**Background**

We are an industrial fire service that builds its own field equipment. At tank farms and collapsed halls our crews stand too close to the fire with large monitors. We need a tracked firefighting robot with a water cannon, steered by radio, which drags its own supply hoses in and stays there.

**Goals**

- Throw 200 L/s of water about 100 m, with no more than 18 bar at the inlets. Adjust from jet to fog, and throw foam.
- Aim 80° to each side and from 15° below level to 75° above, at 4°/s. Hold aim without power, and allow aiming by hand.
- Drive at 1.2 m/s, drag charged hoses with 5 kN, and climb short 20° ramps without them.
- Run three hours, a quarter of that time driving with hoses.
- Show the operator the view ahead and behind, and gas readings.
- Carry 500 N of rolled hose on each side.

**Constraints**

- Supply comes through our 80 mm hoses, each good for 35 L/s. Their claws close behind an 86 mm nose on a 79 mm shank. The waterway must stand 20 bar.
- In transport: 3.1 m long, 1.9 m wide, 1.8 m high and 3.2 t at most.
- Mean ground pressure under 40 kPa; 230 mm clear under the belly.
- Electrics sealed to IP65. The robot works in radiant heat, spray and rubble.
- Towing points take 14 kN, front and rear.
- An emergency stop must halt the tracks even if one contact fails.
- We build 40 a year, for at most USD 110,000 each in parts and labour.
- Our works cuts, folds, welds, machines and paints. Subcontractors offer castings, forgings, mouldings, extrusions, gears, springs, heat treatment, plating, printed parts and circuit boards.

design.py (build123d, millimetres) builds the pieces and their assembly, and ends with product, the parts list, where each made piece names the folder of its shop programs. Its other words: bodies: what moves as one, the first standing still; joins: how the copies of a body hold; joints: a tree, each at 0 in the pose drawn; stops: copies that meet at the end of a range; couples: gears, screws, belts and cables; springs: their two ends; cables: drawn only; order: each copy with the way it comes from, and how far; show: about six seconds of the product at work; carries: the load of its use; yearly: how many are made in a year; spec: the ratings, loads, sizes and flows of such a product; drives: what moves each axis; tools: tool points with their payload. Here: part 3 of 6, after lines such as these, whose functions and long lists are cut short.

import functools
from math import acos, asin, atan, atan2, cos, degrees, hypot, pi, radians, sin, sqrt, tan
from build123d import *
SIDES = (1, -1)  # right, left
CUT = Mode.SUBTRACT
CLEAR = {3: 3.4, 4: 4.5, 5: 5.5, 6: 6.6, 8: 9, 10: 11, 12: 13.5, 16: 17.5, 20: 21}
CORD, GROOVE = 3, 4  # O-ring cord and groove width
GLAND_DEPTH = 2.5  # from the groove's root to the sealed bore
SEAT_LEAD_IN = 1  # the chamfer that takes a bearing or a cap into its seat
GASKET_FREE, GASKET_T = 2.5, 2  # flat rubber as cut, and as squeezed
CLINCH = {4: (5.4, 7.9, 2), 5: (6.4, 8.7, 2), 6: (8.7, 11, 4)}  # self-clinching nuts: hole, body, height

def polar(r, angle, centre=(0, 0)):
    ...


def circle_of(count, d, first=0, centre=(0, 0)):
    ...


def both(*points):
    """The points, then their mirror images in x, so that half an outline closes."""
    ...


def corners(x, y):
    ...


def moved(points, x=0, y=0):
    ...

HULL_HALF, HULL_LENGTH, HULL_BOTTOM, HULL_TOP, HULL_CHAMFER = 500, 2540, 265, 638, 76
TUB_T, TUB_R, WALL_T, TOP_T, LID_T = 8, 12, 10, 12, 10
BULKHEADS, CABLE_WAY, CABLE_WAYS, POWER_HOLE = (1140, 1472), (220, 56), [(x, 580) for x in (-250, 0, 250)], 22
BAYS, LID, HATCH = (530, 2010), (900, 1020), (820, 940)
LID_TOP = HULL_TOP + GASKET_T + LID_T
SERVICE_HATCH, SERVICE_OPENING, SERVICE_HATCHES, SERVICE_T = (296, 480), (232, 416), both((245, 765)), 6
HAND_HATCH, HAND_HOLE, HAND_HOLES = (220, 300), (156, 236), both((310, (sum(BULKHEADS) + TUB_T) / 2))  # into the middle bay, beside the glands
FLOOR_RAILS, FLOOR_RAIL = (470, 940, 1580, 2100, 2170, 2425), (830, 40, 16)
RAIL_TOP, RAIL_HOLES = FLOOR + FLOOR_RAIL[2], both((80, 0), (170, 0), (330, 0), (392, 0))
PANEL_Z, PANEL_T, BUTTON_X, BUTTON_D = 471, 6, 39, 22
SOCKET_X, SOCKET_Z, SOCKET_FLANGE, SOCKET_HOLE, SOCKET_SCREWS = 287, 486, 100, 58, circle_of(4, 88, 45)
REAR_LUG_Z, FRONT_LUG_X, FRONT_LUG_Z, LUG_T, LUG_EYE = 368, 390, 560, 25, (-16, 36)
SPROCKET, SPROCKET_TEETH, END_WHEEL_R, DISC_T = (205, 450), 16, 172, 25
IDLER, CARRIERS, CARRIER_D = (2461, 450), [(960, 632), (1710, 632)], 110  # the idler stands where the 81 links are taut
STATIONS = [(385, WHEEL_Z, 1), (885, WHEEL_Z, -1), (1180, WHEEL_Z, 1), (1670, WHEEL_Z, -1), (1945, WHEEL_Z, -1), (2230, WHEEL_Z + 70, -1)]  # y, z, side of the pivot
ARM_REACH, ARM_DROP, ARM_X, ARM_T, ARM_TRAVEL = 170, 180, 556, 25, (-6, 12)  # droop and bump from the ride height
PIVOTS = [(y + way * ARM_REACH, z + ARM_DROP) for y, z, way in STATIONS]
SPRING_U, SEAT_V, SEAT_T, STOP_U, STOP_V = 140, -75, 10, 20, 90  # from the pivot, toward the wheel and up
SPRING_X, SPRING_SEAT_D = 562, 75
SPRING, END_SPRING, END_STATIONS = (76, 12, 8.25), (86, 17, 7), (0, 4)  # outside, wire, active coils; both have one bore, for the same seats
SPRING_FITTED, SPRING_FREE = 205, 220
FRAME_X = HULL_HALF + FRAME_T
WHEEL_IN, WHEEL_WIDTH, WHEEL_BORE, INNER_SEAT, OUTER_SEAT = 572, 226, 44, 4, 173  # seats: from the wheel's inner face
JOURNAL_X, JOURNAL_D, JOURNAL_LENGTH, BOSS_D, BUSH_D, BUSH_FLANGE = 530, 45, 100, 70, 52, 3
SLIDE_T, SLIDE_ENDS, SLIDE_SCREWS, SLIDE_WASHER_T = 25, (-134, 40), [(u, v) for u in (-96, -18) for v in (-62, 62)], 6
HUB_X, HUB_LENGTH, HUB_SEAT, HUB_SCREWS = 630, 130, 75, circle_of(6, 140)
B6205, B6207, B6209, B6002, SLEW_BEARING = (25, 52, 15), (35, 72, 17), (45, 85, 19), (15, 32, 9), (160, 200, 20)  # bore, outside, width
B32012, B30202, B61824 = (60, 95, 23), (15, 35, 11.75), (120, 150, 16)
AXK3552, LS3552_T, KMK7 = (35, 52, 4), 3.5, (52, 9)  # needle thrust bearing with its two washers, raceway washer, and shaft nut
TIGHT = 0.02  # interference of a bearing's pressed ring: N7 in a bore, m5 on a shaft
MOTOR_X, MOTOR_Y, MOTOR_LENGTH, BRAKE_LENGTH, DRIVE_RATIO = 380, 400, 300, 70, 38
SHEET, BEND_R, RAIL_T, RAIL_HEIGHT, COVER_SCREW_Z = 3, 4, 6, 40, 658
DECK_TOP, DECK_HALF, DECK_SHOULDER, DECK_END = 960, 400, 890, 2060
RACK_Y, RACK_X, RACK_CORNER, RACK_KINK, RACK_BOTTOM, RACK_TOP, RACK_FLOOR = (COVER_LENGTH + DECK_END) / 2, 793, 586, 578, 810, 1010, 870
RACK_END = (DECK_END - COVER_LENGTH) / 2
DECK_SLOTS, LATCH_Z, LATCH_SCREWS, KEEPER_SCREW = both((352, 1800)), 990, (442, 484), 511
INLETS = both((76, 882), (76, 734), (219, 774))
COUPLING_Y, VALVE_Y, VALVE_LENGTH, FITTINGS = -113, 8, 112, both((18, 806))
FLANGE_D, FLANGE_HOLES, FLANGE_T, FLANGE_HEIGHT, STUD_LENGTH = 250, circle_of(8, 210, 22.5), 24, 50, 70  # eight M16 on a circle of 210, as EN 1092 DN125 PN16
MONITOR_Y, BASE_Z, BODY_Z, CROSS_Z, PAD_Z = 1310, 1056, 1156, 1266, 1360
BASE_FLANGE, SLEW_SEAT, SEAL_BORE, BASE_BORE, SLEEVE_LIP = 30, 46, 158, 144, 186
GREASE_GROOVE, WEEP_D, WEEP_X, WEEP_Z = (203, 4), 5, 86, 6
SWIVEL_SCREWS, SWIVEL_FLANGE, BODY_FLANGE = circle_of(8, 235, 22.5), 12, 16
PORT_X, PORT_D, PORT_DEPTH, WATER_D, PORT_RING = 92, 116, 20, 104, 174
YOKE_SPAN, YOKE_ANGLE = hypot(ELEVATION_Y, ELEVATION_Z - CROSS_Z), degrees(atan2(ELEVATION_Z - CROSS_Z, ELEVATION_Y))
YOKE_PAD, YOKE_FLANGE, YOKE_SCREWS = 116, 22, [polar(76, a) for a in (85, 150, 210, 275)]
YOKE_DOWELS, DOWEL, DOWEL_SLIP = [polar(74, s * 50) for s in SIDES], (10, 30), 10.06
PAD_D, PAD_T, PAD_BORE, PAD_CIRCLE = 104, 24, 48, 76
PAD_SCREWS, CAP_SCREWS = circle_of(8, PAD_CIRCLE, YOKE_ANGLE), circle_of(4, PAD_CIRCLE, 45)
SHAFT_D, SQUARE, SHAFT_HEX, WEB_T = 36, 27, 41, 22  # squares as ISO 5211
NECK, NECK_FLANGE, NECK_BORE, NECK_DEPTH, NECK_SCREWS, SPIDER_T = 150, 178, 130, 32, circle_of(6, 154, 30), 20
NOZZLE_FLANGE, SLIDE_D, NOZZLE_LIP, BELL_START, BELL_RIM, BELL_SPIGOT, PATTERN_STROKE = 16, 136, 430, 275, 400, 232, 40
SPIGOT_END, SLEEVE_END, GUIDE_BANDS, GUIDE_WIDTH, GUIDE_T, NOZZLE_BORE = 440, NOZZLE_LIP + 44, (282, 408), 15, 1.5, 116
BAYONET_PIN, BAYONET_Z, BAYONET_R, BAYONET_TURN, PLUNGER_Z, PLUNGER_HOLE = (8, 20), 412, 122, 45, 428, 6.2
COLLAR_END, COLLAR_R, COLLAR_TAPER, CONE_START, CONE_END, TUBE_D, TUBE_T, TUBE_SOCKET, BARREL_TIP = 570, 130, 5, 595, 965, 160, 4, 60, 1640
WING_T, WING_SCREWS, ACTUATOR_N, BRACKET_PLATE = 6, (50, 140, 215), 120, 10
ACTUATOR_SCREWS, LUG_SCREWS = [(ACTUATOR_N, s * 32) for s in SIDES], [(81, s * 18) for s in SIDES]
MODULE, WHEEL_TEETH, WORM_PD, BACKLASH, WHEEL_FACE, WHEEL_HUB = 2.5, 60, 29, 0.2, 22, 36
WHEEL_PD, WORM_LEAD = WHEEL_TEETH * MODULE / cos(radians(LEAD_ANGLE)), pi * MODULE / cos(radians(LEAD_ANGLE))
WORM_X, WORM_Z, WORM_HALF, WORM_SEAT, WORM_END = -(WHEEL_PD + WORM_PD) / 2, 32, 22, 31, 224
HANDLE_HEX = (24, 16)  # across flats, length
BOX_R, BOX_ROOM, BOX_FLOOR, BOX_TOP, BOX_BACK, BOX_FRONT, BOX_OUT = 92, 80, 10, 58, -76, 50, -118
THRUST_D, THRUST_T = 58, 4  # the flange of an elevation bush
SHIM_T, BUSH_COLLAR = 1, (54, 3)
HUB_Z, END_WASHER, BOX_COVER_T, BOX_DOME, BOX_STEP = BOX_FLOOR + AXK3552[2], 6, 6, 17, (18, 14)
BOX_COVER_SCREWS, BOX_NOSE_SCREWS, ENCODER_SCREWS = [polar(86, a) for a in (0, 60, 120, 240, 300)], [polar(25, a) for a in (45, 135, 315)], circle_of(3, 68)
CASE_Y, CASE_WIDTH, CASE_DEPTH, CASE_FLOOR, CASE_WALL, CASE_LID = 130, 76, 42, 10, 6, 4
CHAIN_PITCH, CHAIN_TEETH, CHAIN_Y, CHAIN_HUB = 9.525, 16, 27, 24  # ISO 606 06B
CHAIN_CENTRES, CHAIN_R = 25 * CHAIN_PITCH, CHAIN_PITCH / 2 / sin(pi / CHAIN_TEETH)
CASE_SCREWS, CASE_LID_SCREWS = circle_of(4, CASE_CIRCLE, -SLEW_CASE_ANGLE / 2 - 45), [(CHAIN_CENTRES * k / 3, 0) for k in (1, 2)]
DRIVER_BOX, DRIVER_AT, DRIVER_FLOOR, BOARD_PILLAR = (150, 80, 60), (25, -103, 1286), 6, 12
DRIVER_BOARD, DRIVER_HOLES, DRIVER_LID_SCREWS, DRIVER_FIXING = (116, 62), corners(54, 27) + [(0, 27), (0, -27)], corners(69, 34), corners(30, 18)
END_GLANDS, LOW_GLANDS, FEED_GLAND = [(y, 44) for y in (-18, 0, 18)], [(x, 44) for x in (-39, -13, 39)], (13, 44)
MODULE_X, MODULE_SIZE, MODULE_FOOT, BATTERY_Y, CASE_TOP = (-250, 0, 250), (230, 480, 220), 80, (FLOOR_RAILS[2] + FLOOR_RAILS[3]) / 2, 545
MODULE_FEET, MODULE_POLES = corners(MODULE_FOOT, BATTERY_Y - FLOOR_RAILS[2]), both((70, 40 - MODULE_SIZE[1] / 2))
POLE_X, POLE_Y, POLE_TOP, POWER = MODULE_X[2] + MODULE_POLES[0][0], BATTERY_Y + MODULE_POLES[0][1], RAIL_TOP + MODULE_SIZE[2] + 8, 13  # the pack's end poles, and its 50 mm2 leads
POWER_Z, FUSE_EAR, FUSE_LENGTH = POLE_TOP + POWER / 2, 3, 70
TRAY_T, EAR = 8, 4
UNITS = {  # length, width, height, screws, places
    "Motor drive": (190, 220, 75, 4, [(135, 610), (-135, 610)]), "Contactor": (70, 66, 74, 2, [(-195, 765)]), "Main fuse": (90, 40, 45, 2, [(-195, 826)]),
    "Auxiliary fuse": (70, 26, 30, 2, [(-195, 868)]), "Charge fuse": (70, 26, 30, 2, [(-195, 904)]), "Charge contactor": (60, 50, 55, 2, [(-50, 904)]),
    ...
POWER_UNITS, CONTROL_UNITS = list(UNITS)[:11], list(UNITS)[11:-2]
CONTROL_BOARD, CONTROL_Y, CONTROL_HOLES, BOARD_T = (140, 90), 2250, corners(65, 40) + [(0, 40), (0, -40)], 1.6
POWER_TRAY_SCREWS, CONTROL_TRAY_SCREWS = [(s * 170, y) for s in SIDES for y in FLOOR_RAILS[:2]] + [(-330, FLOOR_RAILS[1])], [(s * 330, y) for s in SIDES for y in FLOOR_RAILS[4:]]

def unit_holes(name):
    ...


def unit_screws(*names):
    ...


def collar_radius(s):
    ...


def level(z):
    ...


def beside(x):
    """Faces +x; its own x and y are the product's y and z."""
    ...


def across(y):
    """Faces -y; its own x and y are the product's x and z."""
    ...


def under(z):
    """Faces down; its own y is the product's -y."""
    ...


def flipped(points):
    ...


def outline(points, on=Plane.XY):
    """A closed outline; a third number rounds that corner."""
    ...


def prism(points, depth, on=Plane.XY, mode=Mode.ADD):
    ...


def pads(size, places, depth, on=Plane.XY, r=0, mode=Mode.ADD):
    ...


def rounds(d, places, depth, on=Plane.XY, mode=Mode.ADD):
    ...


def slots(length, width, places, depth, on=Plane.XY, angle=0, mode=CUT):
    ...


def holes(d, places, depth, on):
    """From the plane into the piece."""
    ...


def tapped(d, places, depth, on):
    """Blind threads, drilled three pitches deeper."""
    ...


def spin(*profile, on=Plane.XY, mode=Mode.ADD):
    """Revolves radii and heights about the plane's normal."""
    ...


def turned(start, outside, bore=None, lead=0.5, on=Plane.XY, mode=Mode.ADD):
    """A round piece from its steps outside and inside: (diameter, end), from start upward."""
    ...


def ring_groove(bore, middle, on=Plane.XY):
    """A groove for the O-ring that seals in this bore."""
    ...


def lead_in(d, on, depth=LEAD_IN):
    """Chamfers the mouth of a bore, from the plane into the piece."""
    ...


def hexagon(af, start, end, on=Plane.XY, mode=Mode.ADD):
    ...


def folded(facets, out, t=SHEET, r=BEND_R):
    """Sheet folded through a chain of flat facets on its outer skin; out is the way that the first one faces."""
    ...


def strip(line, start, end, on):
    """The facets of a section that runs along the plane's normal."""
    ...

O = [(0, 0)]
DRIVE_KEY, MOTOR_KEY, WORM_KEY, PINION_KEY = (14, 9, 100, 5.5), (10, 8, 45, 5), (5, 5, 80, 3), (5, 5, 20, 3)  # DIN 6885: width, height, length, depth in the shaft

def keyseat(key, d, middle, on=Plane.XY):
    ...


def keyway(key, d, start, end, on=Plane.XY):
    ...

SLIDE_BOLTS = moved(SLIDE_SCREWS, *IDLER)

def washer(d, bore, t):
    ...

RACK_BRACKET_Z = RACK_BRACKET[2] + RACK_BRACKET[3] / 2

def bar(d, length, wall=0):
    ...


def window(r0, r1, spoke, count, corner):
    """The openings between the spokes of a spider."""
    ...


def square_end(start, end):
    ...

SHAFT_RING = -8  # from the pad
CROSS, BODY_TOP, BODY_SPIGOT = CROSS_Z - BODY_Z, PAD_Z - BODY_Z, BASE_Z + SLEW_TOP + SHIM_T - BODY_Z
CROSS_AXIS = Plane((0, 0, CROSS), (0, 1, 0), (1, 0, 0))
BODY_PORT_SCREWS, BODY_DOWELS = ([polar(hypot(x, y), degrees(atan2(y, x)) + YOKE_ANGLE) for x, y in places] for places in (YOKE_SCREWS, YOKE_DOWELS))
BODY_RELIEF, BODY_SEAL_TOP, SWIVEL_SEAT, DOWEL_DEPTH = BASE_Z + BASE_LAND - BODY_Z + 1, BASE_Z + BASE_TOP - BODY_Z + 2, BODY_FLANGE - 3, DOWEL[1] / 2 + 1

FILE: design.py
@functools.cache
def body_outside():
    """The column and its cross, as cast."""
    with BuildPart() as p:
        spin((0, 0), (126, 0), (126, BODY_FLANGE - 2, 3), (91, BODY_FLANGE + 3, 6), (85, 70, 60), (84, 150, 40), (PAD_D / 2, 190, 8), (PAD_D / 2, BODY_TOP), (0, BODY_TOP))
        spin((0, -PORT_X), (PORT_RING / 2, -PORT_X), (PORT_RING / 2, -70, 4), (70, -60, 5), (70, 60, 5), (PORT_RING / 2, 70, 4), (PORT_RING / 2, PORT_X), (0, PORT_X), on=CROSS_AXIS)
    return p.part


@functools.cache
def body_room():
    """The core, with its three prints."""
    with BuildPart() as p:
        spin((0, -50), (74, -50), (74, 30, 20), (71, 70, 20), (70, 145, 30), (36, BODY_TOP - PAD_T, 10), (0, BODY_TOP - PAD_T + 1))
        rounds(WATER_D, O, 2 * PORT_X + 80, CROSS_AXIS.offset(-PORT_X - 40))
    return p.part


def make_monitor_body():
    with BuildPart() as p:
        add(body_outside())
        turned(BODY_SPIGOT, [(SLEW_BEARING[1] - 0.1, 0)], lead=0)
        add(body_room(), mode=CUT)
        turned(BODY_SPIGOT, [(SLEEVE_LIP, BODY_RELIEF), (SEAL_BORE, BODY_SEAL_TOP)], lead=0, mode=CUT)
        holes(CLEAR[8], SWIVEL_SCREWS, BODY_FLANGE, under(0))
        rounds(18, SWIVEL_SCREWS, 6, level(SWIVEL_SEAT), CUT)
        lead_in(SLEEVE_LIP, under(BODY_SPIGOT))
        lead_in(SEAL_BORE, under(BODY_RELIEF))
        holes(WEEP_D, both((WEEP_X, 0)), WEEP_Z + 3 - BODY_RELIEF, under(BODY_RELIEF))
        holes(PAD_BORE, O, PAD_T, level(BODY_TOP))
        holes(BUSH_COLLAR[0] + 1, O, BUSH_COLLAR[1], level(BODY_TOP))
        lead_in(PAD_BORE, level(BODY_TOP - BUSH_COLLAR[1]))
        tapped(8, PAD_SCREWS, 13, level(BODY_TOP))
        for side in SIDES:
            face = Plane((side * PORT_X, 0, CROSS), (0, 1, 0), (side, 0, 0))
            holes(PORT_D, O, PORT_DEPTH + 1, face)
            lead_in(PORT_D, face)
            holes(WEEP_D, [(0, side * (WEEP_Z - CROSS))], 126 - WEEP_X, face.offset(126 - PORT_X))
            tapped(10, [(x, side * y) for x, y in BODY_PORT_SCREWS], 15, face)
            holes(DOWEL[0], [(x, side * y) for x, y in BODY_DOWELS], DOWEL_DEPTH, face)
    return p.part


# Monitor: elevation joint

POD_ROWS = [(0, 52, 44, 62), (60, 54, 46, 58), (130, 54, 49, 63), (190, 54, 49, 74), (YOKE_SPAN, 54, 46, 80)]  # along, middle, half depth, half height
YOKE_WALL, RIB_Y = 10, 87


def yoke_pod(wall):
    return Solid.make_loft([Wire(Edge.make_ellipse(high - wall, deep - wall, Plane((x, y, 0), (0, 0, 1), (1, 0, 0)))) for x, y, deep, high in POD_ROWS])


def rib_section(height, half=6):
    """A rib that stands on both sides of the parting, with draft."""
    tip = half - height * tan(radians(1.5))
    return both((tip, height), (half, 0), (tip, -height))


def port_axis(x):
    return Plane((x, 0, 0), (1, 0, 0), (0, 1, 0))


@functools.cache
def yoke_outside():
    """One arm of the waterway as cast: x runs from the body's port to the elevation axis, y outward."""
    with BuildPart() as p:
        spin((0, 0), (PORT_RING / 2, 0), (PORT_RING / 2, YOKE_FLANGE + 1, 3), (66, YOKE_FLANGE + 2.5, 3), (66, 99, 62), (0, 101), on=port_axis(0))
        spin((0, 0), (74, 0), (74, 4), (88, 8, 4), (88, 102, 16), (PAD_D / 2, 106, 5), (PAD_D / 2, YOKE_PAD), (0, YOKE_PAD), on=port_axis(YOKE_SPAN))
        add(yoke_pod(0))
        rib = outline([(20, 93), (YOKE_SPAN - 45, 93), (YOKE_SPAN - 45, 108), (80, 106), (20, 96)])
        extrude(rib, 5, both=True, taper=8)
        loft([outline(moved(rib_section(height), RIB_Y), beside(x)) for x, height in ((0, 24), (YOKE_SPAN, 84))], ruled=True)
        loft([outline(moved(rib_section(height, 9), YOKE_SPAN), across(y)) for y, height in ((7, 84), (14, 95), (88, 95), (99, 76))], ruled=True)
    return p.part


@functools.cache
def yoke_room():
    with BuildPart() as p:
        spin((0, -45), (WATER_D / 2, -45), (WATER_D / 2, 24, 8), (56, 32, 8), (56, 89.5, 52), (0, 91), on=port_axis(0))
        spin((0, -45), (WATER_D / 2, -45), (WATER_D / 2, 21, 4), (76, 23, 8), (76, YOKE_PAD - PAD_T, 12), (0, YOKE_PAD - PAD_T + 1), on=port_axis(YOKE_SPAN))
        add(yoke_pod(YOKE_WALL))
    return p.part


YOKE_PAD_SCREWS = circle_of(len(PAD_SCREWS), PAD_CIRCLE, 0, (YOKE_SPAN, 0))


def make_yoke_arm():
    outer = Plane((0, YOKE_PAD, 0), (1, 0, 0), (0, 1, 0))
    with BuildPart() as p:
        add(yoke_outside())
        add(yoke_room(), mode=CUT)
        holes(PORT_D, [(0, 0), (YOKE_SPAN, 0)], PORT_DEPTH, across(0))
        for x in (0, YOKE_SPAN):
            lead_in(PORT_D, across(0).shift_origin((x, 0, 0)))
        holes(CLEAR[10], YOKE_SCREWS, YOKE_FLANGE, across(0))
        holes(DOWEL_SLIP, YOKE_DOWELS, DOWEL_DEPTH, across(0))  # the dowels bear the elevation drive's torque
        holes(17, YOKE_SCREWS, YOKE_PAD - YOKE_FLANGE, outer)
        holes(PAD_BORE, [(YOKE_SPAN, 0)], PAD_T + 1, outer)
        lead_in(PAD_BORE, port_axis(YOKE_SPAN).offset(YOKE_PAD))
        tapped(8, YOKE_PAD_SCREWS, 13, outer)
    return p.part


SLEEVE_RINGS = (-11, 11)


def make_port_sleeve():
    half = PORT_DEPTH + 0.4
    with BuildPart() as p:
        turned(-half, [(PORT_D - 0.12, half)], [(WATER_D, half)], 1)
        for z in SLEEVE_RINGS:
            ring_groove(PORT_D, z)
    return p.part


TEE_X, NECK_AXIS = PORT_X - 1, Plane((0, 0, 0), (0, 0, 1), (0, 1, 0))
TEE_SEAT, TEE_END_D, TEE_RELIEF = TEE_X - B61824[2], 170, 138
TEE_BORE = B61824[1] + 0.05  # H7 once hard-anodised: the outer rings, whose load turns with them, slide in on assembly paste
TRUNNION_END = TEE_SEAT - PORT_DEPTH
TRUNNION_RINGS = (TRUNNION_END + 9, PORT_X + 11)


def make_trunnion():
    """Fast in a yoke arm, it carries one of the tee's two bearings and its seal, so the jet's recoil passes by the elevation shaft"""
    with BuildPart() as p:
        turned(TRUNNION_END, [(PORT_D - 0.4, TEE_SEAT), (B61824[0] + TIGHT, TEE_X), (128, PORT_X), (PORT_D + 0.07, PORT_X + PORT_DEPTH - 0.5)], [(WATER_D, PORT_X + PORT_DEPTH - 0.5)], 0.4)
        for z in TRUNNION_RINGS:
            ring_groove(PORT_D, z)
    return p.part


@functools.cache
def tee_outside():
    """x is the elevation axis, y the line of the jet."""
    with BuildPart() as p:
        half = [(69, 50, 8), (TEE_END_D / 2, 67, 6), (TEE_END_D / 2, TEE_X), (0, TEE_X)]
        spin(*((r, -x, *blend) for r, x, *blend in half[::-1]), *half, on=Plane.YZ)
        spin((0, 0), (60, 0), (67, 60, 30), (70, 108, 8), (NECK_FLANGE / 2, NECK - 26, 3), (NECK_FLANGE / 2, NECK), (0, NECK), on=NECK_AXIS)
    return p.part


@functools.cache
def tee_room():
    with BuildPart() as p:
        half = [(WATER_D / 2 + 1, TEE_SEAT + 1, 2), (71, TEE_SEAT + 4, 2), (71, TEE_X + 40), (0, TEE_X + 40)]
        spin(*((r, -x, *blend) for r, x, *blend in half[::-1]), *half, on=Plane.YZ)
        spin((0, 0), (46, 0), (54, 60, 30), (58, 108, 30), (58, NECK + 45), (0, NECK + 45), on=NECK_AXIS)
        prism(both((WEB_T / 2, -80), (WEB_T / 2, 32, 10), (3, 50, 2)), 160, level(-80), CUT)
    return p.part


def make_outlet_tee():
    with BuildPart() as p:
        add(tee_outside())
        add(tee_room(), mode=CUT)
        for side in SIDES:
            face = Plane((side * TEE_X, 0, 0), (0, 1, 0), (side, 0, 0))
            holes(TEE_BORE, O, B61824[2], face)
            lead_in(TEE_BORE, face, SEAT_LEAD_IN)
            holes(TEE_RELIEF, O, B61824[2] + 1, face)
            holes(PORT_D, O, TEE_X - TRUNNION_END + 1, face)
            lead_in(PORT_D, face.offset(-B61824[2] - 1))
        hexagon(SHAFT_HEX + 0.1, -WEB_T, WEB_T, Plane.YZ, CUT)
        holes(NECK_BORE, O, NECK_DEPTH, NECK_AXIS.offset(NECK))
        lead_in(NECK_BORE, NECK_AXIS.offset(NECK))
        tapped(8, NECK_SCREWS, 17, NECK_AXIS.offset(NECK))
    return p.part


PAD_X = PORT_X + YOKE_PAD
# The water spreads the yoke with 19 kN. The shaft ties both arms through two needle thrust bearings, which stand 80 kN each: one behind the worm wheel, in the gearbox's grease,
# the other under the greased cap, where a self-locking nut takes up all play.
NUT_Z = THRUST_T + AXK3552[2] + LS3552_T  # from the left pad
SHAFT_LEFT, SHAFT_RIGHT = -PAD_X - NUT_Z - KMK7[1] - 0.5, PAD_X + HUB_Z + WHEEL_HUB - 0.5


def make_elevation_shaft():
    with BuildPart() as p:
        turned(SHAFT_LEFT, [(AXK3552[0], 1 - PAD_X - THRUST_T), (SHAFT_D - 0.06, PAD_X + BOX_FLOOR - 1), (AXK3552[0], SHAFT_RIGHT)])
        hexagon(SHAFT_HEX, -20, 20)
        square_end(PAD_X + HUB_Z, SHAFT_RIGHT)
        for side in SIDES:
            ring_groove(SHAFT_D, side * (PAD_X + SHAFT_RING))
        tapped(16, O, 28, level(SHAFT_RIGHT))
    return p.part


CAP_ROOM = 23


def make_shaft_cap():
    with BuildPart() as p:
        turned(0, [(PAD_D - 4, BOX_FLOOR), (62, CAP_ROOM + 3)], [(THRUST_D + 0.2, THRUST_T + 1), (KMK7[0] + 2, CAP_ROOM), (0, CAP_ROOM + 3)], 1)
        holes(CLEAR[8], CAP_SCREWS, BOX_FLOOR, level(BOX_FLOOR))
    return p.part

# Monitor: worm gearbox and chain case

WORM_AXIS = Plane((WORM_X, 0, WORM_Z), (1, 0, 0), (0, -1, 0))
WORM_BOTTOM = WORM_SEAT + B30202[2]
# An anvil through the front wall backs the front cone and the worm while the bearings are pressed on; a cap then closes its hole.
ANVIL_HOLE, WORM_CAP, WORM_CAP_SPOT = 26, (28, 4), 36  # the cap's diameter and width
WORM_CAP_FACE, WORM_CAP_DEPTH = Plane((WORM_X, BOX_FRONT, WORM_Z), (1, 0, 0), (0, 1, 0)), WORM_CAP[1] + SEAT_LEAD_IN


def box_outline():
    with BuildSketch() as s:
        Circle(BOX_R)
        add(outline([(BOX_OUT, BOX_BACK, 3), (0, BOX_BACK), (0, BOX_FRONT), (BOX_OUT, BOX_FRONT, 8)]))
        fillet([v for v in s.vertices() if abs(hypot(v.X, v.Y) - BOX_R) < 1e-4 and v.X < 0], 11)
    return s.sketch


def make_gearbox():
    with BuildPart() as p:
        extrude(box_outline(), BOX_TOP)
        pads((2 * BOX_STEP[0], 2 * BOX_R), [(BOX_OUT, 0)], BOX_STEP[1], mode=CUT)
        holes(2 * BOX_ROOM, O, BOX_TOP - BOX_FLOOR, level(BOX_TOP))
        holes(PAD_BORE, O, BOX_FLOOR, level(BOX_FLOOR))
        holes(THRUST_D + 1, O, THRUST_T, level(BOX_FLOOR))
        holes(CLEAR[8], PAD_SCREWS, BOX_FLOOR, level(BOX_FLOOR))
        tapped(5, BOX_COVER_SCREWS, 13, level(BOX_TOP))
        turned(-BOX_FRONT, [(ANVIL_HOLE, -WORM_BOTTOM), (B30202[1] - TIGHT, -BOX_BACK + 10)], lead=0, on=WORM_AXIS, mode=CUT)
        tapped(5, BOX_NOSE_SCREWS, 11, WORM_AXIS.offset(-BOX_BACK))
        rounds(WORM_CAP_SPOT, O, BOX_R - BOX_FRONT, WORM_CAP_FACE, CUT)
        holes(WORM_CAP[0], O, WORM_CAP_DEPTH, WORM_CAP_FACE)
        lead_in(WORM_CAP[0], WORM_CAP_FACE, SEAT_LEAD_IN)
    return p.part


def make_worm_cap():
    """Its hollow side faces the bearing"""
    d, width = WORM_CAP
    with BuildPart() as p:
        turned(0, [(d, width)], [(d - 4, width - 1.5), (0, width)])
    return p.part


def make_gearbox_cover():
    with BuildPart() as p:
        spin((BOX_R, 0), (BOX_R, BOX_COVER_T - 1), (BOX_R - 1, BOX_COVER_T), (58, BOX_COVER_T), (46, BOX_DOME), (10, BOX_DOME), (10, 9), (28.5, 9), (28.5, -3), (BOX_ROOM - 0.6, -3), (BOX_ROOM - 0.1, -2.5), (BOX_ROOM - 0.1, 0))
        holes(CLEAR[5], BOX_COVER_SCREWS, BOX_COVER_T, level(BOX_COVER_T))
        tapped(4, ENCODER_SCREWS, 9, level(BOX_DOME))
    return p.part


def make_axis_encoder():
    with BuildPart() as p:
        turned(-4, [(19.8, 0), (78, 5), (56, 14)], lead=1)
        holes(CLEAR[4], ENCODER_SCREWS, 5, level(5))
    return p.part


WORM_TIP, WORM_ROOT, WHEEL_OUTSIDE = WORM_PD + 2 * MODULE, WORM_PD - 2.5 * MODULE, 156.5


def wheel_flank(z, way):
    """Root, middle and tip of the flank that the worm's hob leaves at this height."""
    def edge(x):
        worm_r = hypot(-WORM_X - x, z)
        return WORM_LEAD * asin(z / worm_r) / (2 * pi) + way * (WORM_LEAD / 4 - BACKLASH / 2 + (worm_r - WORM_PD / 2) * tan(radians(20)))
    root = -WORM_X - sqrt((WORM_TIP / 2 + MODULE / 4) ** 2 - z ** 2)
    tip = min(WHEEL_OUTSIDE / 2, -WORM_X - sqrt((WORM_PD / 2 - MODULE) ** 2 - z ** 2))
    flank = []
    for r in (root, (root + tip) / 2, tip):
        cuts = [a + (edge(r * cos(a)) - r * sin(a)) / (WHEEL_PD / 2) for a in (acos(root / r) * k / 40 for k in range(-40, 41))]
        flank.append(polar(r, degrees(min(cuts) if way > 0 else max(cuts))))
    return flank


def make_worm_wheel():
    """Throated, right hand: it meets the worm along lines, with 450 MPa at 560 N m. One tooth stands on x at the middle of the face"""
    root = -WORM_X - WORM_TIP / 2 - MODULE / 4
    with BuildPart() as tooth:
        for z in (-WHEEL_FACE / 2, 0, WHEEL_FACE / 2):
            leading, trailing = (wheel_flank(z, way) for way in SIDES)
            with BuildSketch(level(z)):
                with BuildLine():
                    ThreePointArc(leading)
                    ThreePointArc(trailing)
                    Line(trailing[-1], leading[-1])
                    Polyline(leading[0], (root - MODULE, leading[0][1]), (root - MODULE, trailing[0][1]), trailing[0])
                make_face()
        loft()
    with BuildPart() as p:
        turned(-WHEEL_FACE / 2, [(2 * root - 0.2, WHEEL_FACE / 2)], lead=0)
        turned(-WHEEL_HUB / 2, [(58, WHEEL_HUB / 2)])
        pads((SQUARE, SQUARE), O, WHEEL_HUB, level(-WHEEL_HUB / 2), mode=CUT)
        with PolarLocations(0, WHEEL_TEETH):
            add(tooth.part)
    return p.part


WORM_GAP = WORM_LEAD / 2 - 2.5 * MODULE * tan(radians(20))  # at the root
CASE_BEARING = CASE_Y + CASE_FLOOR - B6002[2]
WORM_KEY_Z = CASE_Y + CASE_FLOOR + 1 + WORM_KEY[2] / 2  # the key runs through the sprocket, the handwheel and the hexagon


def make_worm():
    """Single start, right hand, 20 degree flanks; a gap faces +x at the middle"""
    flare = (WORM_TIP + 1 - WORM_ROOT) / 2 * tan(radians(20))
    with BuildPart() as gap:
        add(outline([(WORM_ROOT / 2, -WORM_GAP / 2), (WORM_TIP / 2 + 0.5, -WORM_GAP / 2 - flare), (WORM_TIP / 2 + 0.5, WORM_GAP / 2 + flare), (WORM_ROOT / 2, WORM_GAP / 2)], Plane.XZ))
        sweep(path=Helix(WORM_LEAD, WORM_LEAD, WORM_PD / 2, mode=Mode.PRIVATE), is_frenet=True)
    with BuildPart() as p:
        turned(-WORM_HALF, [(WORM_TIP, WORM_HALF)], lead=0, on=Plane.XY.rotated((0, 0, 100)))
        for k in range(-4, 4):
            add(Pos(0, 0, k * WORM_LEAD) * gap.part, mode=CUT)
        turned(-WORM_BOTTOM, [(B30202[0], -WORM_SEAT), (20, WORM_SEAT), (B30202[0], WORM_END)])
        keyseat(WORM_KEY, B30202[0], WORM_KEY_Z)
        tapped(6, O, 14, level(WORM_END))
    return p.part


WORM_NOSE_HOLES = CASE_SCREWS + flipped(CASE_SCREWS)  # one set for each lie of the case


def make_worm_nose():
    with BuildPart() as p:
        turned(WORM_BOTTOM + SHIM_T, [(B30202[1] - 0.05, -BOX_BACK), (61, 8 - BOX_BACK), (38, CASE_Y - 12), (64, CASE_Y), (CASE_PILOT - 0.1, CASE_Y + CASE_FLOOR)], [(27, CASE_BEARING - 0.5), (B6002[1] - TIGHT, CASE_Y + CASE_FLOOR)])
        holes(CLEAR[5], BOX_NOSE_SCREWS, 8, level(8 - BOX_BACK))
        holes(5, WORM_NOSE_HOLES, 12, level(CASE_Y))
        holes(9, BOX_NOSE_SCREWS, 12, level(CASE_Y))
    return p.part


def make_worm_shim():
    """A pack, picked to leave the worm 0.05 of end play"""
    return washer(B30202[1] - 0.1, 25, SHIM_T)


def make_worm_spacer():
    return bar(20, CASE_BEARING - WORM_BOTTOM, 2)


CASE_ENDS, CASE_PILOT = [(0, 0), (CHAIN_CENTRES, 0)], 38


def make_chain_case():
    with BuildPart() as p:
        slots(CHAIN_CENTRES + CASE_WIDTH, CASE_WIDTH, [(CHAIN_CENTRES / 2, 0)], CASE_DEPTH, mode=Mode.ADD)
        room = CASE_WIDTH - 2 * CASE_WALL
        slots(CHAIN_CENTRES + room, room, [(CHAIN_CENTRES / 2, 0)], CASE_DEPTH, level(CASE_FLOOR))
        rounds(14, CASE_LID_SCREWS, CASE_DEPTH)
        tapped(5, CASE_LID_SCREWS, 12, level(CASE_DEPTH))
        for at in CASE_ENDS:
            holes(CASE_PILOT, [at], CASE_FLOOR, level(CASE_FLOOR))
            holes(CLEAR[5], moved(CASE_SCREWS, *at), CASE_FLOOR, level(CASE_FLOOR))
    return p.part


def make_chain_lid():
    with BuildPart() as p:
        slots(CHAIN_CENTRES + CASE_WIDTH, CASE_WIDTH, [(CHAIN_CENTRES / 2, 0)], CASE_LID, mode=Mode.ADD)
        holes(29, O, CASE_LID, level(CASE_LID))
        holes(CLEAR[5], CASE_LID_SCREWS, CASE_LID, level(CASE_LID))
    return p.part


def make_chain_sprocket():
    """z runs from the hub's end"""
    with BuildPart() as p:
        turned(0, [(20, 1), (30, CHAIN_HUB)], lead=0)
        with BuildSketch(level(CHAIN_Y - CASE_FLOOR - 2.6)):
            Circle(CHAIN_R + 1.8)
            with PolarLocations(CHAIN_R, CHAIN_TEETH):
                Circle(3.3, mode=CUT)
        extrude(amount=5.2)
        holes(B30202[0], O, CHAIN_HUB, level(CHAIN_HUB))
        keyway(WORM_KEY, B30202[0], 0, CHAIN_HUB)
    return p.part


def make_chain():
    with BuildPart() as p:
        for r, mode in ((CHAIN_R + 4.1, Mode.ADD), (CHAIN_R - 4.1, CUT)):
            slots(CHAIN_CENTRES + 2 * r, 2 * r, [(CHAIN_CENTRES / 2, 0)], 11, level(-5.5), mode=mode)
        slots(CHAIN_CENTRES + 2 * CHAIN_R + 3.6, 2 * CHAIN_R + 3.6, [(CHAIN_CENTRES / 2, 0)], 5.8, level(-2.9))
    return p.part


HANDWHEEL_Z = CASE_Y + CASE_FLOOR + CHAIN_HUB
HEXAGON_Z = WORM_END + 0.5 - HANDLE_HEX[1]
HANDWHEEL_HUB = HEXAGON_Z - HANDWHEEL_Z


def make_handwheel():
    with BuildPart() as p:
        turned(0, [(28, HANDWHEEL_HUB)])
        spin((39, HANDWHEEL_HUB - 16, 7), (58, HANDWHEEL_HUB - 16, 7), (58, HANDWHEEL_HUB + 4, 7), (39, HANDWHEEL_HUB + 4, 7))
        pads((18, 88), O, 9, level(HANDWHEEL_HUB - 12))
        slots(22, 12, [(0, -26)], 8, level(HANDWHEEL_HUB - 3), 90, Mode.ADD)
        holes(B30202[0], O, HANDWHEEL_HUB, level(HANDWHEEL_HUB))
        keyway(WORM_KEY, B30202[0], 0, HANDWHEEL_HUB)
    return p.part


def make_ratchet_hexagon():
    """Takes a loose ratchet where the handwheel is too heavy to turn"""
    with BuildPart() as p:
        hexagon(HANDLE_HEX[0], 0, HANDLE_HEX[1])
        holes(B30202[0], O, HANDLE_HEX[1], level(HANDLE_HEX[1]))
        keyway(WORM_KEY, B30202[0], 0, HANDLE_HEX[1])
    return p.part


def make_hub_washer():
    with BuildPart() as p:
        turned(0, [(24, 2)], [(6.4, 2)], 0)
    return p.part


AIM_SHAFT_END = CASE_FLOOR + CHAIN_HUB - 0.5


def make_aim_gearhead():
    with BuildPart() as p:
        turned(-100, [(76, 0), (CASE_PILOT - 0.1, 4)], [(0, -40), (20.1, 4)], 1)
        holes(5, CASE_SCREWS, 12, Plane.XY)
    return p.part


def make_aim_motor():
    with BuildPart() as p:
        turned(-225, [(70, -100)], lead=4)
    return p.part


def make_aim_shaft():
    with BuildPart() as p:
        turned(-39.8, [(20, CASE_FLOOR), (B30202[0], AIM_SHAFT_END)])
        keyseat(PINION_KEY, B30202[0], CASE_FLOOR + CHAIN_HUB / 2)
        holes(6, O, 12, level(AIM_SHAFT_END))
    return p.part


DRIVER_BRACKET_Z = PAD_Z + BOX_TOP + BOX_COVER_T + SHEET


def make_driver_bracket():
    x, y, z = DRIVER_AT
    with BuildPart() as p:
        folded(strip([(-61, DRIVER_BRACKET_Z), (y, DRIVER_BRACKET_Z), (y, z - 34)], -53, 75, Plane.YZ), (0, 0, 1))
        holes(CLEAR[5], BOX_COVER_SCREWS[3:], SHEET, level(DRIVER_BRACKET_Z))
        holes(CLINCH[5][0], moved(DRIVER_FIXING, x, z), SHEET, across(y))
    return p.part


def driver_room():
    with BuildSketch() as s:
        RectangleRounded(DRIVER_BOX[0] - 10, DRIVER_BOX[1] - 10, 8)
        with Locations(*DRIVER_LID_SCREWS):
            Circle(8, mode=CUT)
        fillet([v for v in s.vertices() if any(abs(hypot(v.X - x, v.Y - y) - 8) < 1e-4 for x, y in DRIVER_LID_SCREWS)], 6.5)
    return s.sketch


def make_driver_box():
    length, width, height = DRIVER_BOX
    with BuildPart() as p:
        pads((length, width), O, height, r=6)
        extrude(Pos(0, 0, DRIVER_FLOOR) * driver_room(), height, mode=CUT)
        holes(CLEAR[5], DRIVER_FIXING, DRIVER_FLOOR, level(DRIVER_FLOOR))
        holes(3, DRIVER_HOLES, DRIVER_FLOOR, level(DRIVER_FLOOR))
        tapped(4, DRIVER_LID_SCREWS, 10, level(height))
        holes(12, END_GLANDS, 8, beside(length / 2))
        holes(12, LOW_GLANDS, 8, across(-width / 2))
        holes(16, [FEED_GLAND], 8, across(-width / 2))
    return p.part


def make_driver_lid():
    with BuildPart() as p:
        pads(DRIVER_BOX[:2], O, CASE_LID, r=6)
        holes(CLEAR[4], DRIVER_LID_SCREWS, CASE_LID, level(CASE_LID))
    return p.part


def make_driver_gasket():
    with BuildPart() as p:
        pads(DRIVER_BOX[:2], O, GASKET_FREE, r=6)
        extrude(driver_room(), GASKET_FREE, mode=CUT)
        holes(CLEAR[4], DRIVER_LID_SCREWS, GASKET_FREE, level(GASKET_FREE))
    return p.part


def make_board_pillar():
    with BuildPart() as p:
        hexagon(5.5, 0, BOARD_PILLAR)
        rounds(3, O, -5)
        holes(3, O, 7, level(BOARD_PILLAR))
    return p.part


def board(size, fixings):
    with BuildPart() as p:
        pads(size, O, BOARD_T)
        holes(3.2, fixings, BOARD_T, level(BOARD_T))
    return p.part


def make_driver_board():
    return board(DRIVER_BOARD, DRIVER_HOLES)


def make_control_board():
    return board(CONTROL_BOARD, CONTROL_HOLES)


# Monitor: nozzle and barrel; z runs along the jet from the elevation axis, and x is up

SPIDER_Z, NOZZLE_FACE, NOZZLE_RINGS = NECK - NECK_DEPTH, NECK + NOZZLE_FLANGE, (NECK - 6, NOZZLE_LIP - 40)


def make_baffle_spider():
    with BuildPart() as p:
        rounds(NECK_BORE - 0.4, O, SPIDER_T)
        extrude(window(STEM_D / 2 + 1, NOZZLE_BORE / 2, 8, 3, 4), SPIDER_T, mode=CUT)
        holes(CLEAR[16], O, SPIDER_T, level(SPIDER_T))
    return p.part


BAFFLE_Z, BAFFLE_D, BAFFLE_T, BAFFLE_SHIM, STEM_D, STEM_THREAD = NOZZLE_LIP + 5, 104, 22, 3, 28, 28
STEM_END = BAFFLE_Z - BAFFLE_SHIM


def make_baffle_stem():
    with BuildPart() as p:
        turned(SPIDER_Z + SPIDER_T, [(STEM_D, STEM_END)])
        tapped(16, O, STEM_THREAD, under(SPIDER_Z + SPIDER_T))
        tapped(16, O, STEM_THREAD, level(STEM_END))
    return p.part


def make_baffle():
    """Leaves a ring gap of 18.8 mm at the lip, 5570 mm2, which passes 200 L/s at 11.5 bar with a coefficient of 0.75; its shims are picked at the flow test"""
    with BuildPart() as p:
        spin((0, 0), (STEM_D / 2 + 2, 0), (BAFFLE_D / 2, 16), (BAFFLE_D / 2, BAFFLE_T), (0, BAFFLE_T))
        holes(CLEAR[16], O, BAFFLE_T, level(BAFFLE_T))
    return p.part


def make_nozzle_body():
    with BuildPart() as p:
        turned(SPIDER_Z + SPIDER_T, [(NECK_BORE - 0.1, NECK), (NECK_FLANGE, NOZZLE_FACE), (SLIDE_D + 2, BELL_START - PATTERN_STROKE - BRACKET_PLATE - 8), (SLIDE_D - 0.5, NOZZLE_LIP)], [(100, NOZZLE_LIP)], 1)
        spin((0, SPIDER_Z), (NOZZLE_BORE / 2, SPIDER_Z), (NOZZLE_BORE / 2, NOZZLE_LIP - 60), (50, NOZZLE_LIP - 20), (0, NOZZLE_LIP - 20), mode=CUT)
        for z in GUIDE_BANDS:
            turned(z, [(SLIDE_D, z + GUIDE_WIDTH)], [(SLIDE_D - 2 * GUIDE_T, z + GUIDE_WIDTH)], 0, mode=CUT)
        for bore, z in zip((NECK_BORE, SLIDE_D), NOZZLE_RINGS):
            ring_groove(bore, z)
        holes(CLEAR[8], NECK_SCREWS, NOZZLE_FLANGE, level(NOZZLE_FACE))
    return p.part


def make_guide_band():
    """Two of them carry the pattern sleeve, which then takes 400 N to slide with the barrel full"""
    return bar(SLIDE_D - 0.06, GUIDE_WIDTH - 0.2, GUIDE_T - 0.03)


# The foam barrel is an attachment on a bayonet: pull the plunger and turn it by its wings. With it off, the sleeve sets the water from jet to fog.
BAYONET_PINS = [Plane((*polar(BAYONET_R, a), BAYONET_Z), (0, 0, 1), (*polar(1, a), 0)) for a in range(45, 360, 90)]
BAYONET_NOTCHES, NOTCH_D, BAYONET_GROOVE, BAYONET_GROOVE_D = circle_of(4, BELL_SPIGOT + 4, 45 - BAYONET_TURN), 13, BAYONET_PIN[0] + 0.1, 2 * BAYONET_R + 2
PLUNGER = Plane((0, -collar_radius(PLUNGER_Z) - 1, PLUNGER_Z), (0, 0, 1), (0, -1, 0))
WINGS = [Plane((s * COLLAR_R, 0, BELL_RIM), (-s * sin(radians(COLLAR_TAPER)), 0, cos(radians(COLLAR_TAPER))), (s * cos(radians(COLLAR_TAPER)), 0, sin(radians(COLLAR_TAPER)))) for s in SIDES]


def make_pattern_sleeve():
    spigot, bore = BELL_SPIGOT / 2 - 0.1, SLIDE_D / 2
    with BuildPart() as p:
        spin((bore + 1, BELL_START), (91, BELL_START), (93, BELL_START + 2), (96, 310), (116, 368), (122, 374), (122, BELL_RIM), (spigot, BELL_RIM), (spigot, SPIGOT_END - 1), (spigot - 1, SPIGOT_END),
             (bore + 8, SPIGOT_END), (bore + 8, SLEEVE_END), (bore + 1, SLEEVE_END), (bore, SLEEVE_END - 1), (bore, BELL_START + 3))
        tapped(6, flipped(LUG_SCREWS), 12, under(BELL_START))
        for pin in BAYONET_PINS:
            holes(BAYONET_PIN[0], O, BAYONET_PIN[1] + 4, pin)
        holes(PLUNGER_HOLE, O, 24, PLUNGER)
    return p.part


def make_air_collar():
    with BuildPart() as p:
        spin((BELL_SPIGOT / 2, BELL_RIM), (COLLAR_R, BELL_RIM), (collar_radius(COLLAR_END), COLLAR_END), (107, COLLAR_END), (107, SPIGOT_END + 40), (BELL_SPIGOT / 2, SPIGOT_END + 4))
        rounds(BAYONET_GROOVE_D, O, BAYONET_GROOVE, level(BAYONET_Z - BAYONET_GROOVE / 2), CUT)
        holes(NOTCH_D, BAYONET_NOTCHES, BAYONET_Z - BELL_RIM, under(BELL_RIM))
        holes(12, O, 16, PLUNGER)
        for wing in WINGS:
            holes(6, [(u, 0) for u in WING_SCREWS[:2]], 18, wing)
    return p.part


def make_index_plunger():
    with BuildPart() as p:
        turned(-20, [(6, -12), (12, 12), (8, 14), (21, 28)])
        hexagon(14, 0, 6)
    return p.part


CONE_WAIST, CONE_TIP_R, CONE_SCREW_Z = (103, CONE_START + 65), 89, 700
CONE_SLOPE = (CONE_WAIST[0] - CONE_TIP_R) / (CONE_END - CONE_WAIST[1])
CONE_SEATS = [Plane((*polar(CONE_WAIST[0] - (CONE_SCREW_Z - CONE_WAIST[1]) * CONE_SLOPE, 22.5 + 45 * k), CONE_SCREW_Z), z_dir=(*polar(1, 22.5 + 45 * k), CONE_SLOPE)) for k in range(8)]


def make_foam_cone():
    """Its ring of screws takes a foam screen, where one is wanted."""
    lip = CONE_START + 40
    with BuildPart() as p:
        spin((104, CONE_START), (collar_radius(CONE_START), CONE_START), (collar_radius(lip), lip), CONE_WAIST, (CONE_TIP_R, CONE_END), (85, CONE_END), (85, CONE_END - 14), (TUBE_D / 2 + 0.15, CONE_END - 14), (TUBE_D / 2 + 0.15, CONE_END - TUBE_SOCKET),
             (76, CONE_END - TUBE_SOCKET), (76, CONE_END - TUBE_SOCKET - 20), (94, CONE_WAIST[1]))
        for wing in WINGS:
            holes(6, [(WING_SCREWS[2], 0)], 18, wing)
        for seat in CONE_SEATS:
            holes(5, O, 12, seat)
    return p.part


def make_foam_tube():
    return bar(TUBE_D, BARREL_TIP - CONE_END + TUBE_SOCKET, TUBE_T)


def make_barrel_wing():
    half = [(6, 85, 6), (62, 160, 6), (92, 160, 6), (250, 36, 12)]
    with BuildPart() as p:
        prism(half + [(x, -y, r) for x, y, r in half[::-1]], WING_T)
        holes(CLEAR[6], [(u, 0) for u in WING_SCREWS], WING_T, level(WING_T))
    return p.part


ACTUATOR_BRACKET_SCREWS = [NECK_SCREWS[0], NECK_SCREWS[-1]]


def make_actuator_bracket():
    with BuildPart() as p:
        prism([(52, -52, 4), (ACTUATOR_N + 24, -52, 20), (ACTUATOR_N + 24, 52, 20), (52, 52, 4)], BRACKET_PLATE)
        holes(SLIDE_D + 3, O, BRACKET_PLATE, level(BRACKET_PLATE))
        holes(CLEAR[8], ACTUATOR_BRACKET_SCREWS, BRACKET_PLATE, level(BRACKET_PLATE))
        holes(31, [(ACTUATOR_N, 0)], BRACKET_PLATE, level(BRACKET_PLATE))
        holes(CLEAR[6], ACTUATOR_SCREWS, BRACKET_PLATE, level(BRACKET_PLATE))
    return p.part


ROD_END, ROD_THREAD = BELL_START - BRACKET_PLATE, 24


def make_actuator_case():
    with BuildPart() as p:
        slots(104, 50, O, NOZZLE_FACE - 62, level(62), 90, Mode.ADD)
        fillet(p.edges().group_by(Axis.Z)[0], 16)
        rounds(30, O, 40, level(NOZZLE_FACE))
        holes(18.1, O, 120, level(NOZZLE_FACE + 40))
        holes(6, moved(ACTUATOR_SCREWS, -ACTUATOR_N), 14, level(NOZZLE_FACE))
    return p.part


def make_actuator_rod():
    with BuildPart() as p:
        turned(NOZZLE_FACE - 80 + PATTERN_STROKE, [(18, ROD_END), (10, ROD_END + ROD_THREAD)])
    return p.part


def make_pattern_lug():
    with BuildPart() as p:
        prism([(71, -30, 4), (94, -30, 10), (ACTUATOR_N + 16, -14, 10), (ACTUATOR_N + 16, 14, 10), (94, 30, 10), (71, 30, 4)], BRACKET_PLATE)
        holes(CLEAR[6], LUG_SCREWS, BRACKET_PLATE, level(BRACKET_PLATE))
        holes(CLEAR[10], [(ACTUATOR_N, 0)], BRACKET_PLATE, level(BRACKET_PLATE))
    return p.part


# Battery and electronics


def make_battery_module():
    width, length, height = MODULE_SIZE
    with BuildPart() as p:
        pads((width, length), O, height, r=8)
        pads((width - 30, length + 70), O, 5, r=6)
        holes(CLEAR[8], MODULE_FEET, 5, level(5))
        rounds(22, MODULE_POLES, 8, level(height))
        holes(8, MODULE_POLES, 12, level(height + 8))
    return p.part


def make_battery_fuse():
    """Bolts onto the pack's plus pole, so that no lead is unfused"""
    with BuildPart() as p:
        pads((22, 30), [(0, -4)], FUSE_EAR, r=2)
        pads((30, FUSE_LENGTH - 14), [(0, -7 - FUSE_LENGTH / 2)], 22, level(-5), 3)
        holes(CLEAR[8], O, FUSE_EAR, level(FUSE_EAR))
    return p.part


CASE_FIXINGS = corners(RAIL_HOLES[3][0], BATTERY_Y - FLOOR_RAILS[2])


def make_battery_case():
    foot = RAIL_TOP + SHEET
    with BuildPart() as p:
        folded(strip(both((406, foot), (374, foot), (374, CASE_TOP)), -275, 275, Plane.XZ), (0, 0, 1))
        holes(CLEAR[8], CASE_FIXINGS, SHEET, level(foot))
    return p.part


def tray(line, screws, units):
    with BuildPart() as p:
        prism([(*corner, 10) for corner in line], TRAY_T)
        holes(CLEAR[8], screws, TRAY_T, level(TRAY_T))
        holes(5, unit_screws(*units), TRAY_T, level(TRAY_T))
    return p.part


def make_power_tray():
    """Its ear carries the fuse block under the left hatch"""
    rear_y, front_y = FLOOR_RAILS[0] - 20, FLOOR_RAILS[1] + 20
    return tray([(262, rear_y), (262, front_y), (-392, front_y), (-392, 845), (-262, 845), (-262, rear_y)], POWER_TRAY_SCREWS, POWER_UNITS)


def make_control_tray():
    with BuildPart() as p:
        add(tray(both((360, FLOOR_RAILS[4] - 20), (360, FLOOR_RAILS[5] + 20)), CONTROL_TRAY_SCREWS, CONTROL_UNITS))
        holes(3, moved(CONTROL_HOLES, 0, CONTROL_Y), TRAY_T, level(TRAY_T))
    return p.part


def make_unit(name):
    """A bought unit on a base with ears; its sockets stand on top"""
    length, width, height, _, _ = UNITS[name]
    with BuildPart() as p:
        pads((length + 32, width), O, EAR, r=4)
        pads((length, width), O, height - 8, r=4)
        pads((length - 12, min(width - 12, 24)), O, height, r=2)
        holes(CLEAR[5], unit_holes(name), EAR, level(EAR))
    return p.part


# Standard parts

HEADS = {"ISO4762": {3: (5.5, 3), 4: (7, 4), 5: (8.5, 5), 6: (10, 6), 8: (13, 8), 10: (16, 10), 12: (18, 12), 16: (24, 16)},
         "ISO7380": {4: (7.6, 2.2), 5: (9.5, 2.75), 6: (10.5, 3.3), 8: (14, 4.4)}, "ISO4017": {12: (18, 7.5), 16: (24, 10)}, "TAPPING": {4.2: (8, 3.4)}}


@functools.cache
def make_screw(standard, d, length):
    head, height = HEADS[standard][d]
    with BuildPart() as p:
        rounds(d, O, -length)
        if standard == "ISO4017":
            hexagon(head, 0, height)
        elif standard == "ISO4762":
            rounds(head, O, height)
        else:
            spin((0, 0), (head / 2, 0), (head / 2, 0.15 * height), (0.44 * head, 0.45 * height), (0.22 * head, height), (0, height))
        if standard != "ISO4017":
            hexagon(d * (0.8 if standard == "ISO4762" else 0.6), 0.45 * height, height, mode=CUT)
    return p.part


@functools.cache
def make_nut(d, af, height, collar=0):
    with BuildPart() as p:
        hexagon(af, 0, height)
        spin((0, 0), (af / 2, 0), (0.6 * af, 0.08 * af), (0.6 * af, height - 0.08 * af), (af / 2, height), (0, height), mode=Mode.INTERSECT)
        if collar:
            spin((0, height), (0.47 * af, height), (0.4 * af, height + collar), (0, height + collar))
        holes(d, O, height + collar, level(height + collar))
    return p.part


@functools.cache
def make_clinch_nut(d):
    shank, body, height = CLINCH[d]
    with BuildPart() as p:
        turned(-0.9, [(shank, 0), (body, height)], [(d, height)], 0)
    return p.part


def make_dowel(size):
    with BuildPart() as p:
        turned(0, [size], lead=size[0] / 10)
    return p.part


@functools.cache
def make_ring(bearing, outer):
    d, outside, width = bearing
    land = d + 0.32 * (outside - d)
    return bar(outside, width, (outside - land - 0.2) / 2) if outer else bar(land, width, (land - d) / 2)


def make_trunnion_ring(outer):
    d, outside, width = B61824
    groove, play = (d + 3 * outside) / 4, 0 if outer else 0.1
    start, end = width / 4 + play, 3 * width / 4 - play
    with BuildPart() as p:
        add(make_ring(B61824, outer))
        turned(start, [(groove - 2 * play, end)], [(d, end)], 0, mode=CUT if outer else Mode.ADD)
    return p.part


@functools.cache
def make_o_ring(bore):
    with BuildPart() as p:
        Torus(bore / 2 - GLAND_DEPTH + CORD / 2, CORD / 2)
    return p.part


def make_stud():
    with BuildPart() as p:
        rounds(16, O, -STUD_LENGTH)
    return p.part


def make_gland(d):
    af, nut, height, bore = {12: (15, 16.7, 22, 7), 16: (19, 21.2, 25, 10)}[d]
    with BuildPart() as p:
        turned(-8, [(d, 5.5), (nut, height)], lead=0)
        hexagon(af, 0, 3.5, Plane.XY.rotated((0, 0, 30)))
        holes(bore, O, height + 8, level(height))
    return p.part


# Places


def frame(at, x=(1, 0, 0), z=(0, 0, 1)):
    return Plane(at, x, z).location


def rear(x, y, z):
    return frame((x, y, z), (1, 0, 0), (0, -1, 0))


def front(x, y, z):
    return frame((x, y, z), (-1, 0, 0), (0, 1, 0))


def outward(x, places):
    """On the right side, then on the left, with z pointing away from the hull."""
    return [frame((side * x, y, z), (0, 1, 0), (side, 0, 0)) for side in SIDES for y, z in places]


def spread(frames, places, z=0):
    return [f * Pos(x, y, z) for f in (frames if isinstance(frames, list) else [frames]) for x, y in places]


def each(frames, *shifts):
    return [f * shift for f in frames for shift in shifts]


def up(z):
    return Pos(0, 0, z)


WORLD, DOWN = Pos(0, 0, 0), Rot(180, 0, 0)
LUGS = [frame((0, 0, REAR_LUG_Z), (0, 0, 1), (0, -1, 0)), *(frame((s * FRONT_LUG_X, HULL_LENGTH, FRONT_LUG_Z), (0, 0, 1), (0, 1, 0)) for s in SIDES)]
SHACKLES = each(LUGS, Pos(LUG_EYE[0], 0, LUG_EYE[1]))
LIDS, HATCHES, SQUEEZED = [Pos(0, y, HULL_TOP + GASKET_T) for y in BAYS], spread(WORLD, SERVICE_HATCHES, LID_TOP + GASKET_T), up(-(GASKET_T + GASKET_FREE) / 2)
PANEL, SOCKETS = rear(0, -GASKET_T, PANEL_Z), [rear(s * SOCKET_X, -GASKET_T, SOCKET_Z) for s in SIDES]
HAND_HATCHES, COUPLINGS, PORT_FITTINGS = spread(WORLD, HAND_HOLES, HULL_TOP + GASKET_T), spread(rear(0, VALVE_Y, 0), INLETS), spread(rear(0, -SHEET, 0), FITTINGS)
BULKHEAD_FACES, BATTERY_FUSE = [rear(0, BULKHEADS[0], 0), front(0, BULKHEADS[1] + TUB_T, 0)], Pos(POLE_X, POLE_Y, POLE_TOP)
DRIVES, MOTORS = outward(0, [SPROCKET]), [frame((s * MOTOR_X, MOTOR_Y, SPROCKET[1]), (0, 0, 1), (0, 1, 0)) for s in SIDES]
ARMS = [frame((side * ARM_X, *pivot), (0, -way, 0)) for side in SIDES for pivot, (_, _, way) in zip(PIVOTS, STATIONS)]

JOURNALS, WHEELS, ROLLERS, HUBS = outward(JOURNAL_X, PIVOTS), outward(WHEEL_IN, [s[:2] for s in STATIONS]), outward(WHEEL_IN, CARRIERS), outward(HUB_X, [IDLER])
SPRING_FEET = [frame((side * SPRING_X, y - way * SPRING_U, z + SEAT_V + SEAT_T), (0, -way, 0)) for side in SIDES for (y, z), (_, _, way) in zip(PIVOTS, STATIONS)]
SLIDE_WASHERS = outward(FRAME_X + SLIDE_T, SLIDE_BOLTS)
UPPER_SEATS = each(SPRING_FEET, up(SPRING_FITTED + SEAT_T))
SPRING_NAMES = ["End spring" if k in END_STATIONS else "Spring" for _ in SIDES for k in range(len(STATIONS))]
RACKS = [Pos(0, RACK_Y, 0) * Rot(0, 0, a) for a in (0, 180)]
RACK_BRACKETS = [f for rack in RACKS for f in (rack * Pos(HULL_HALF, -RACK_END, RACK_BRACKET_Z), rack * Pos(HULL_HALF, RACK_END, RACK_BRACKET_Z) * DOWN)]
LATCHES = [frame((0, DECK_END, LATCH_Z), (s, 0, 0), (0, -1, 0)) for s in SIDES]
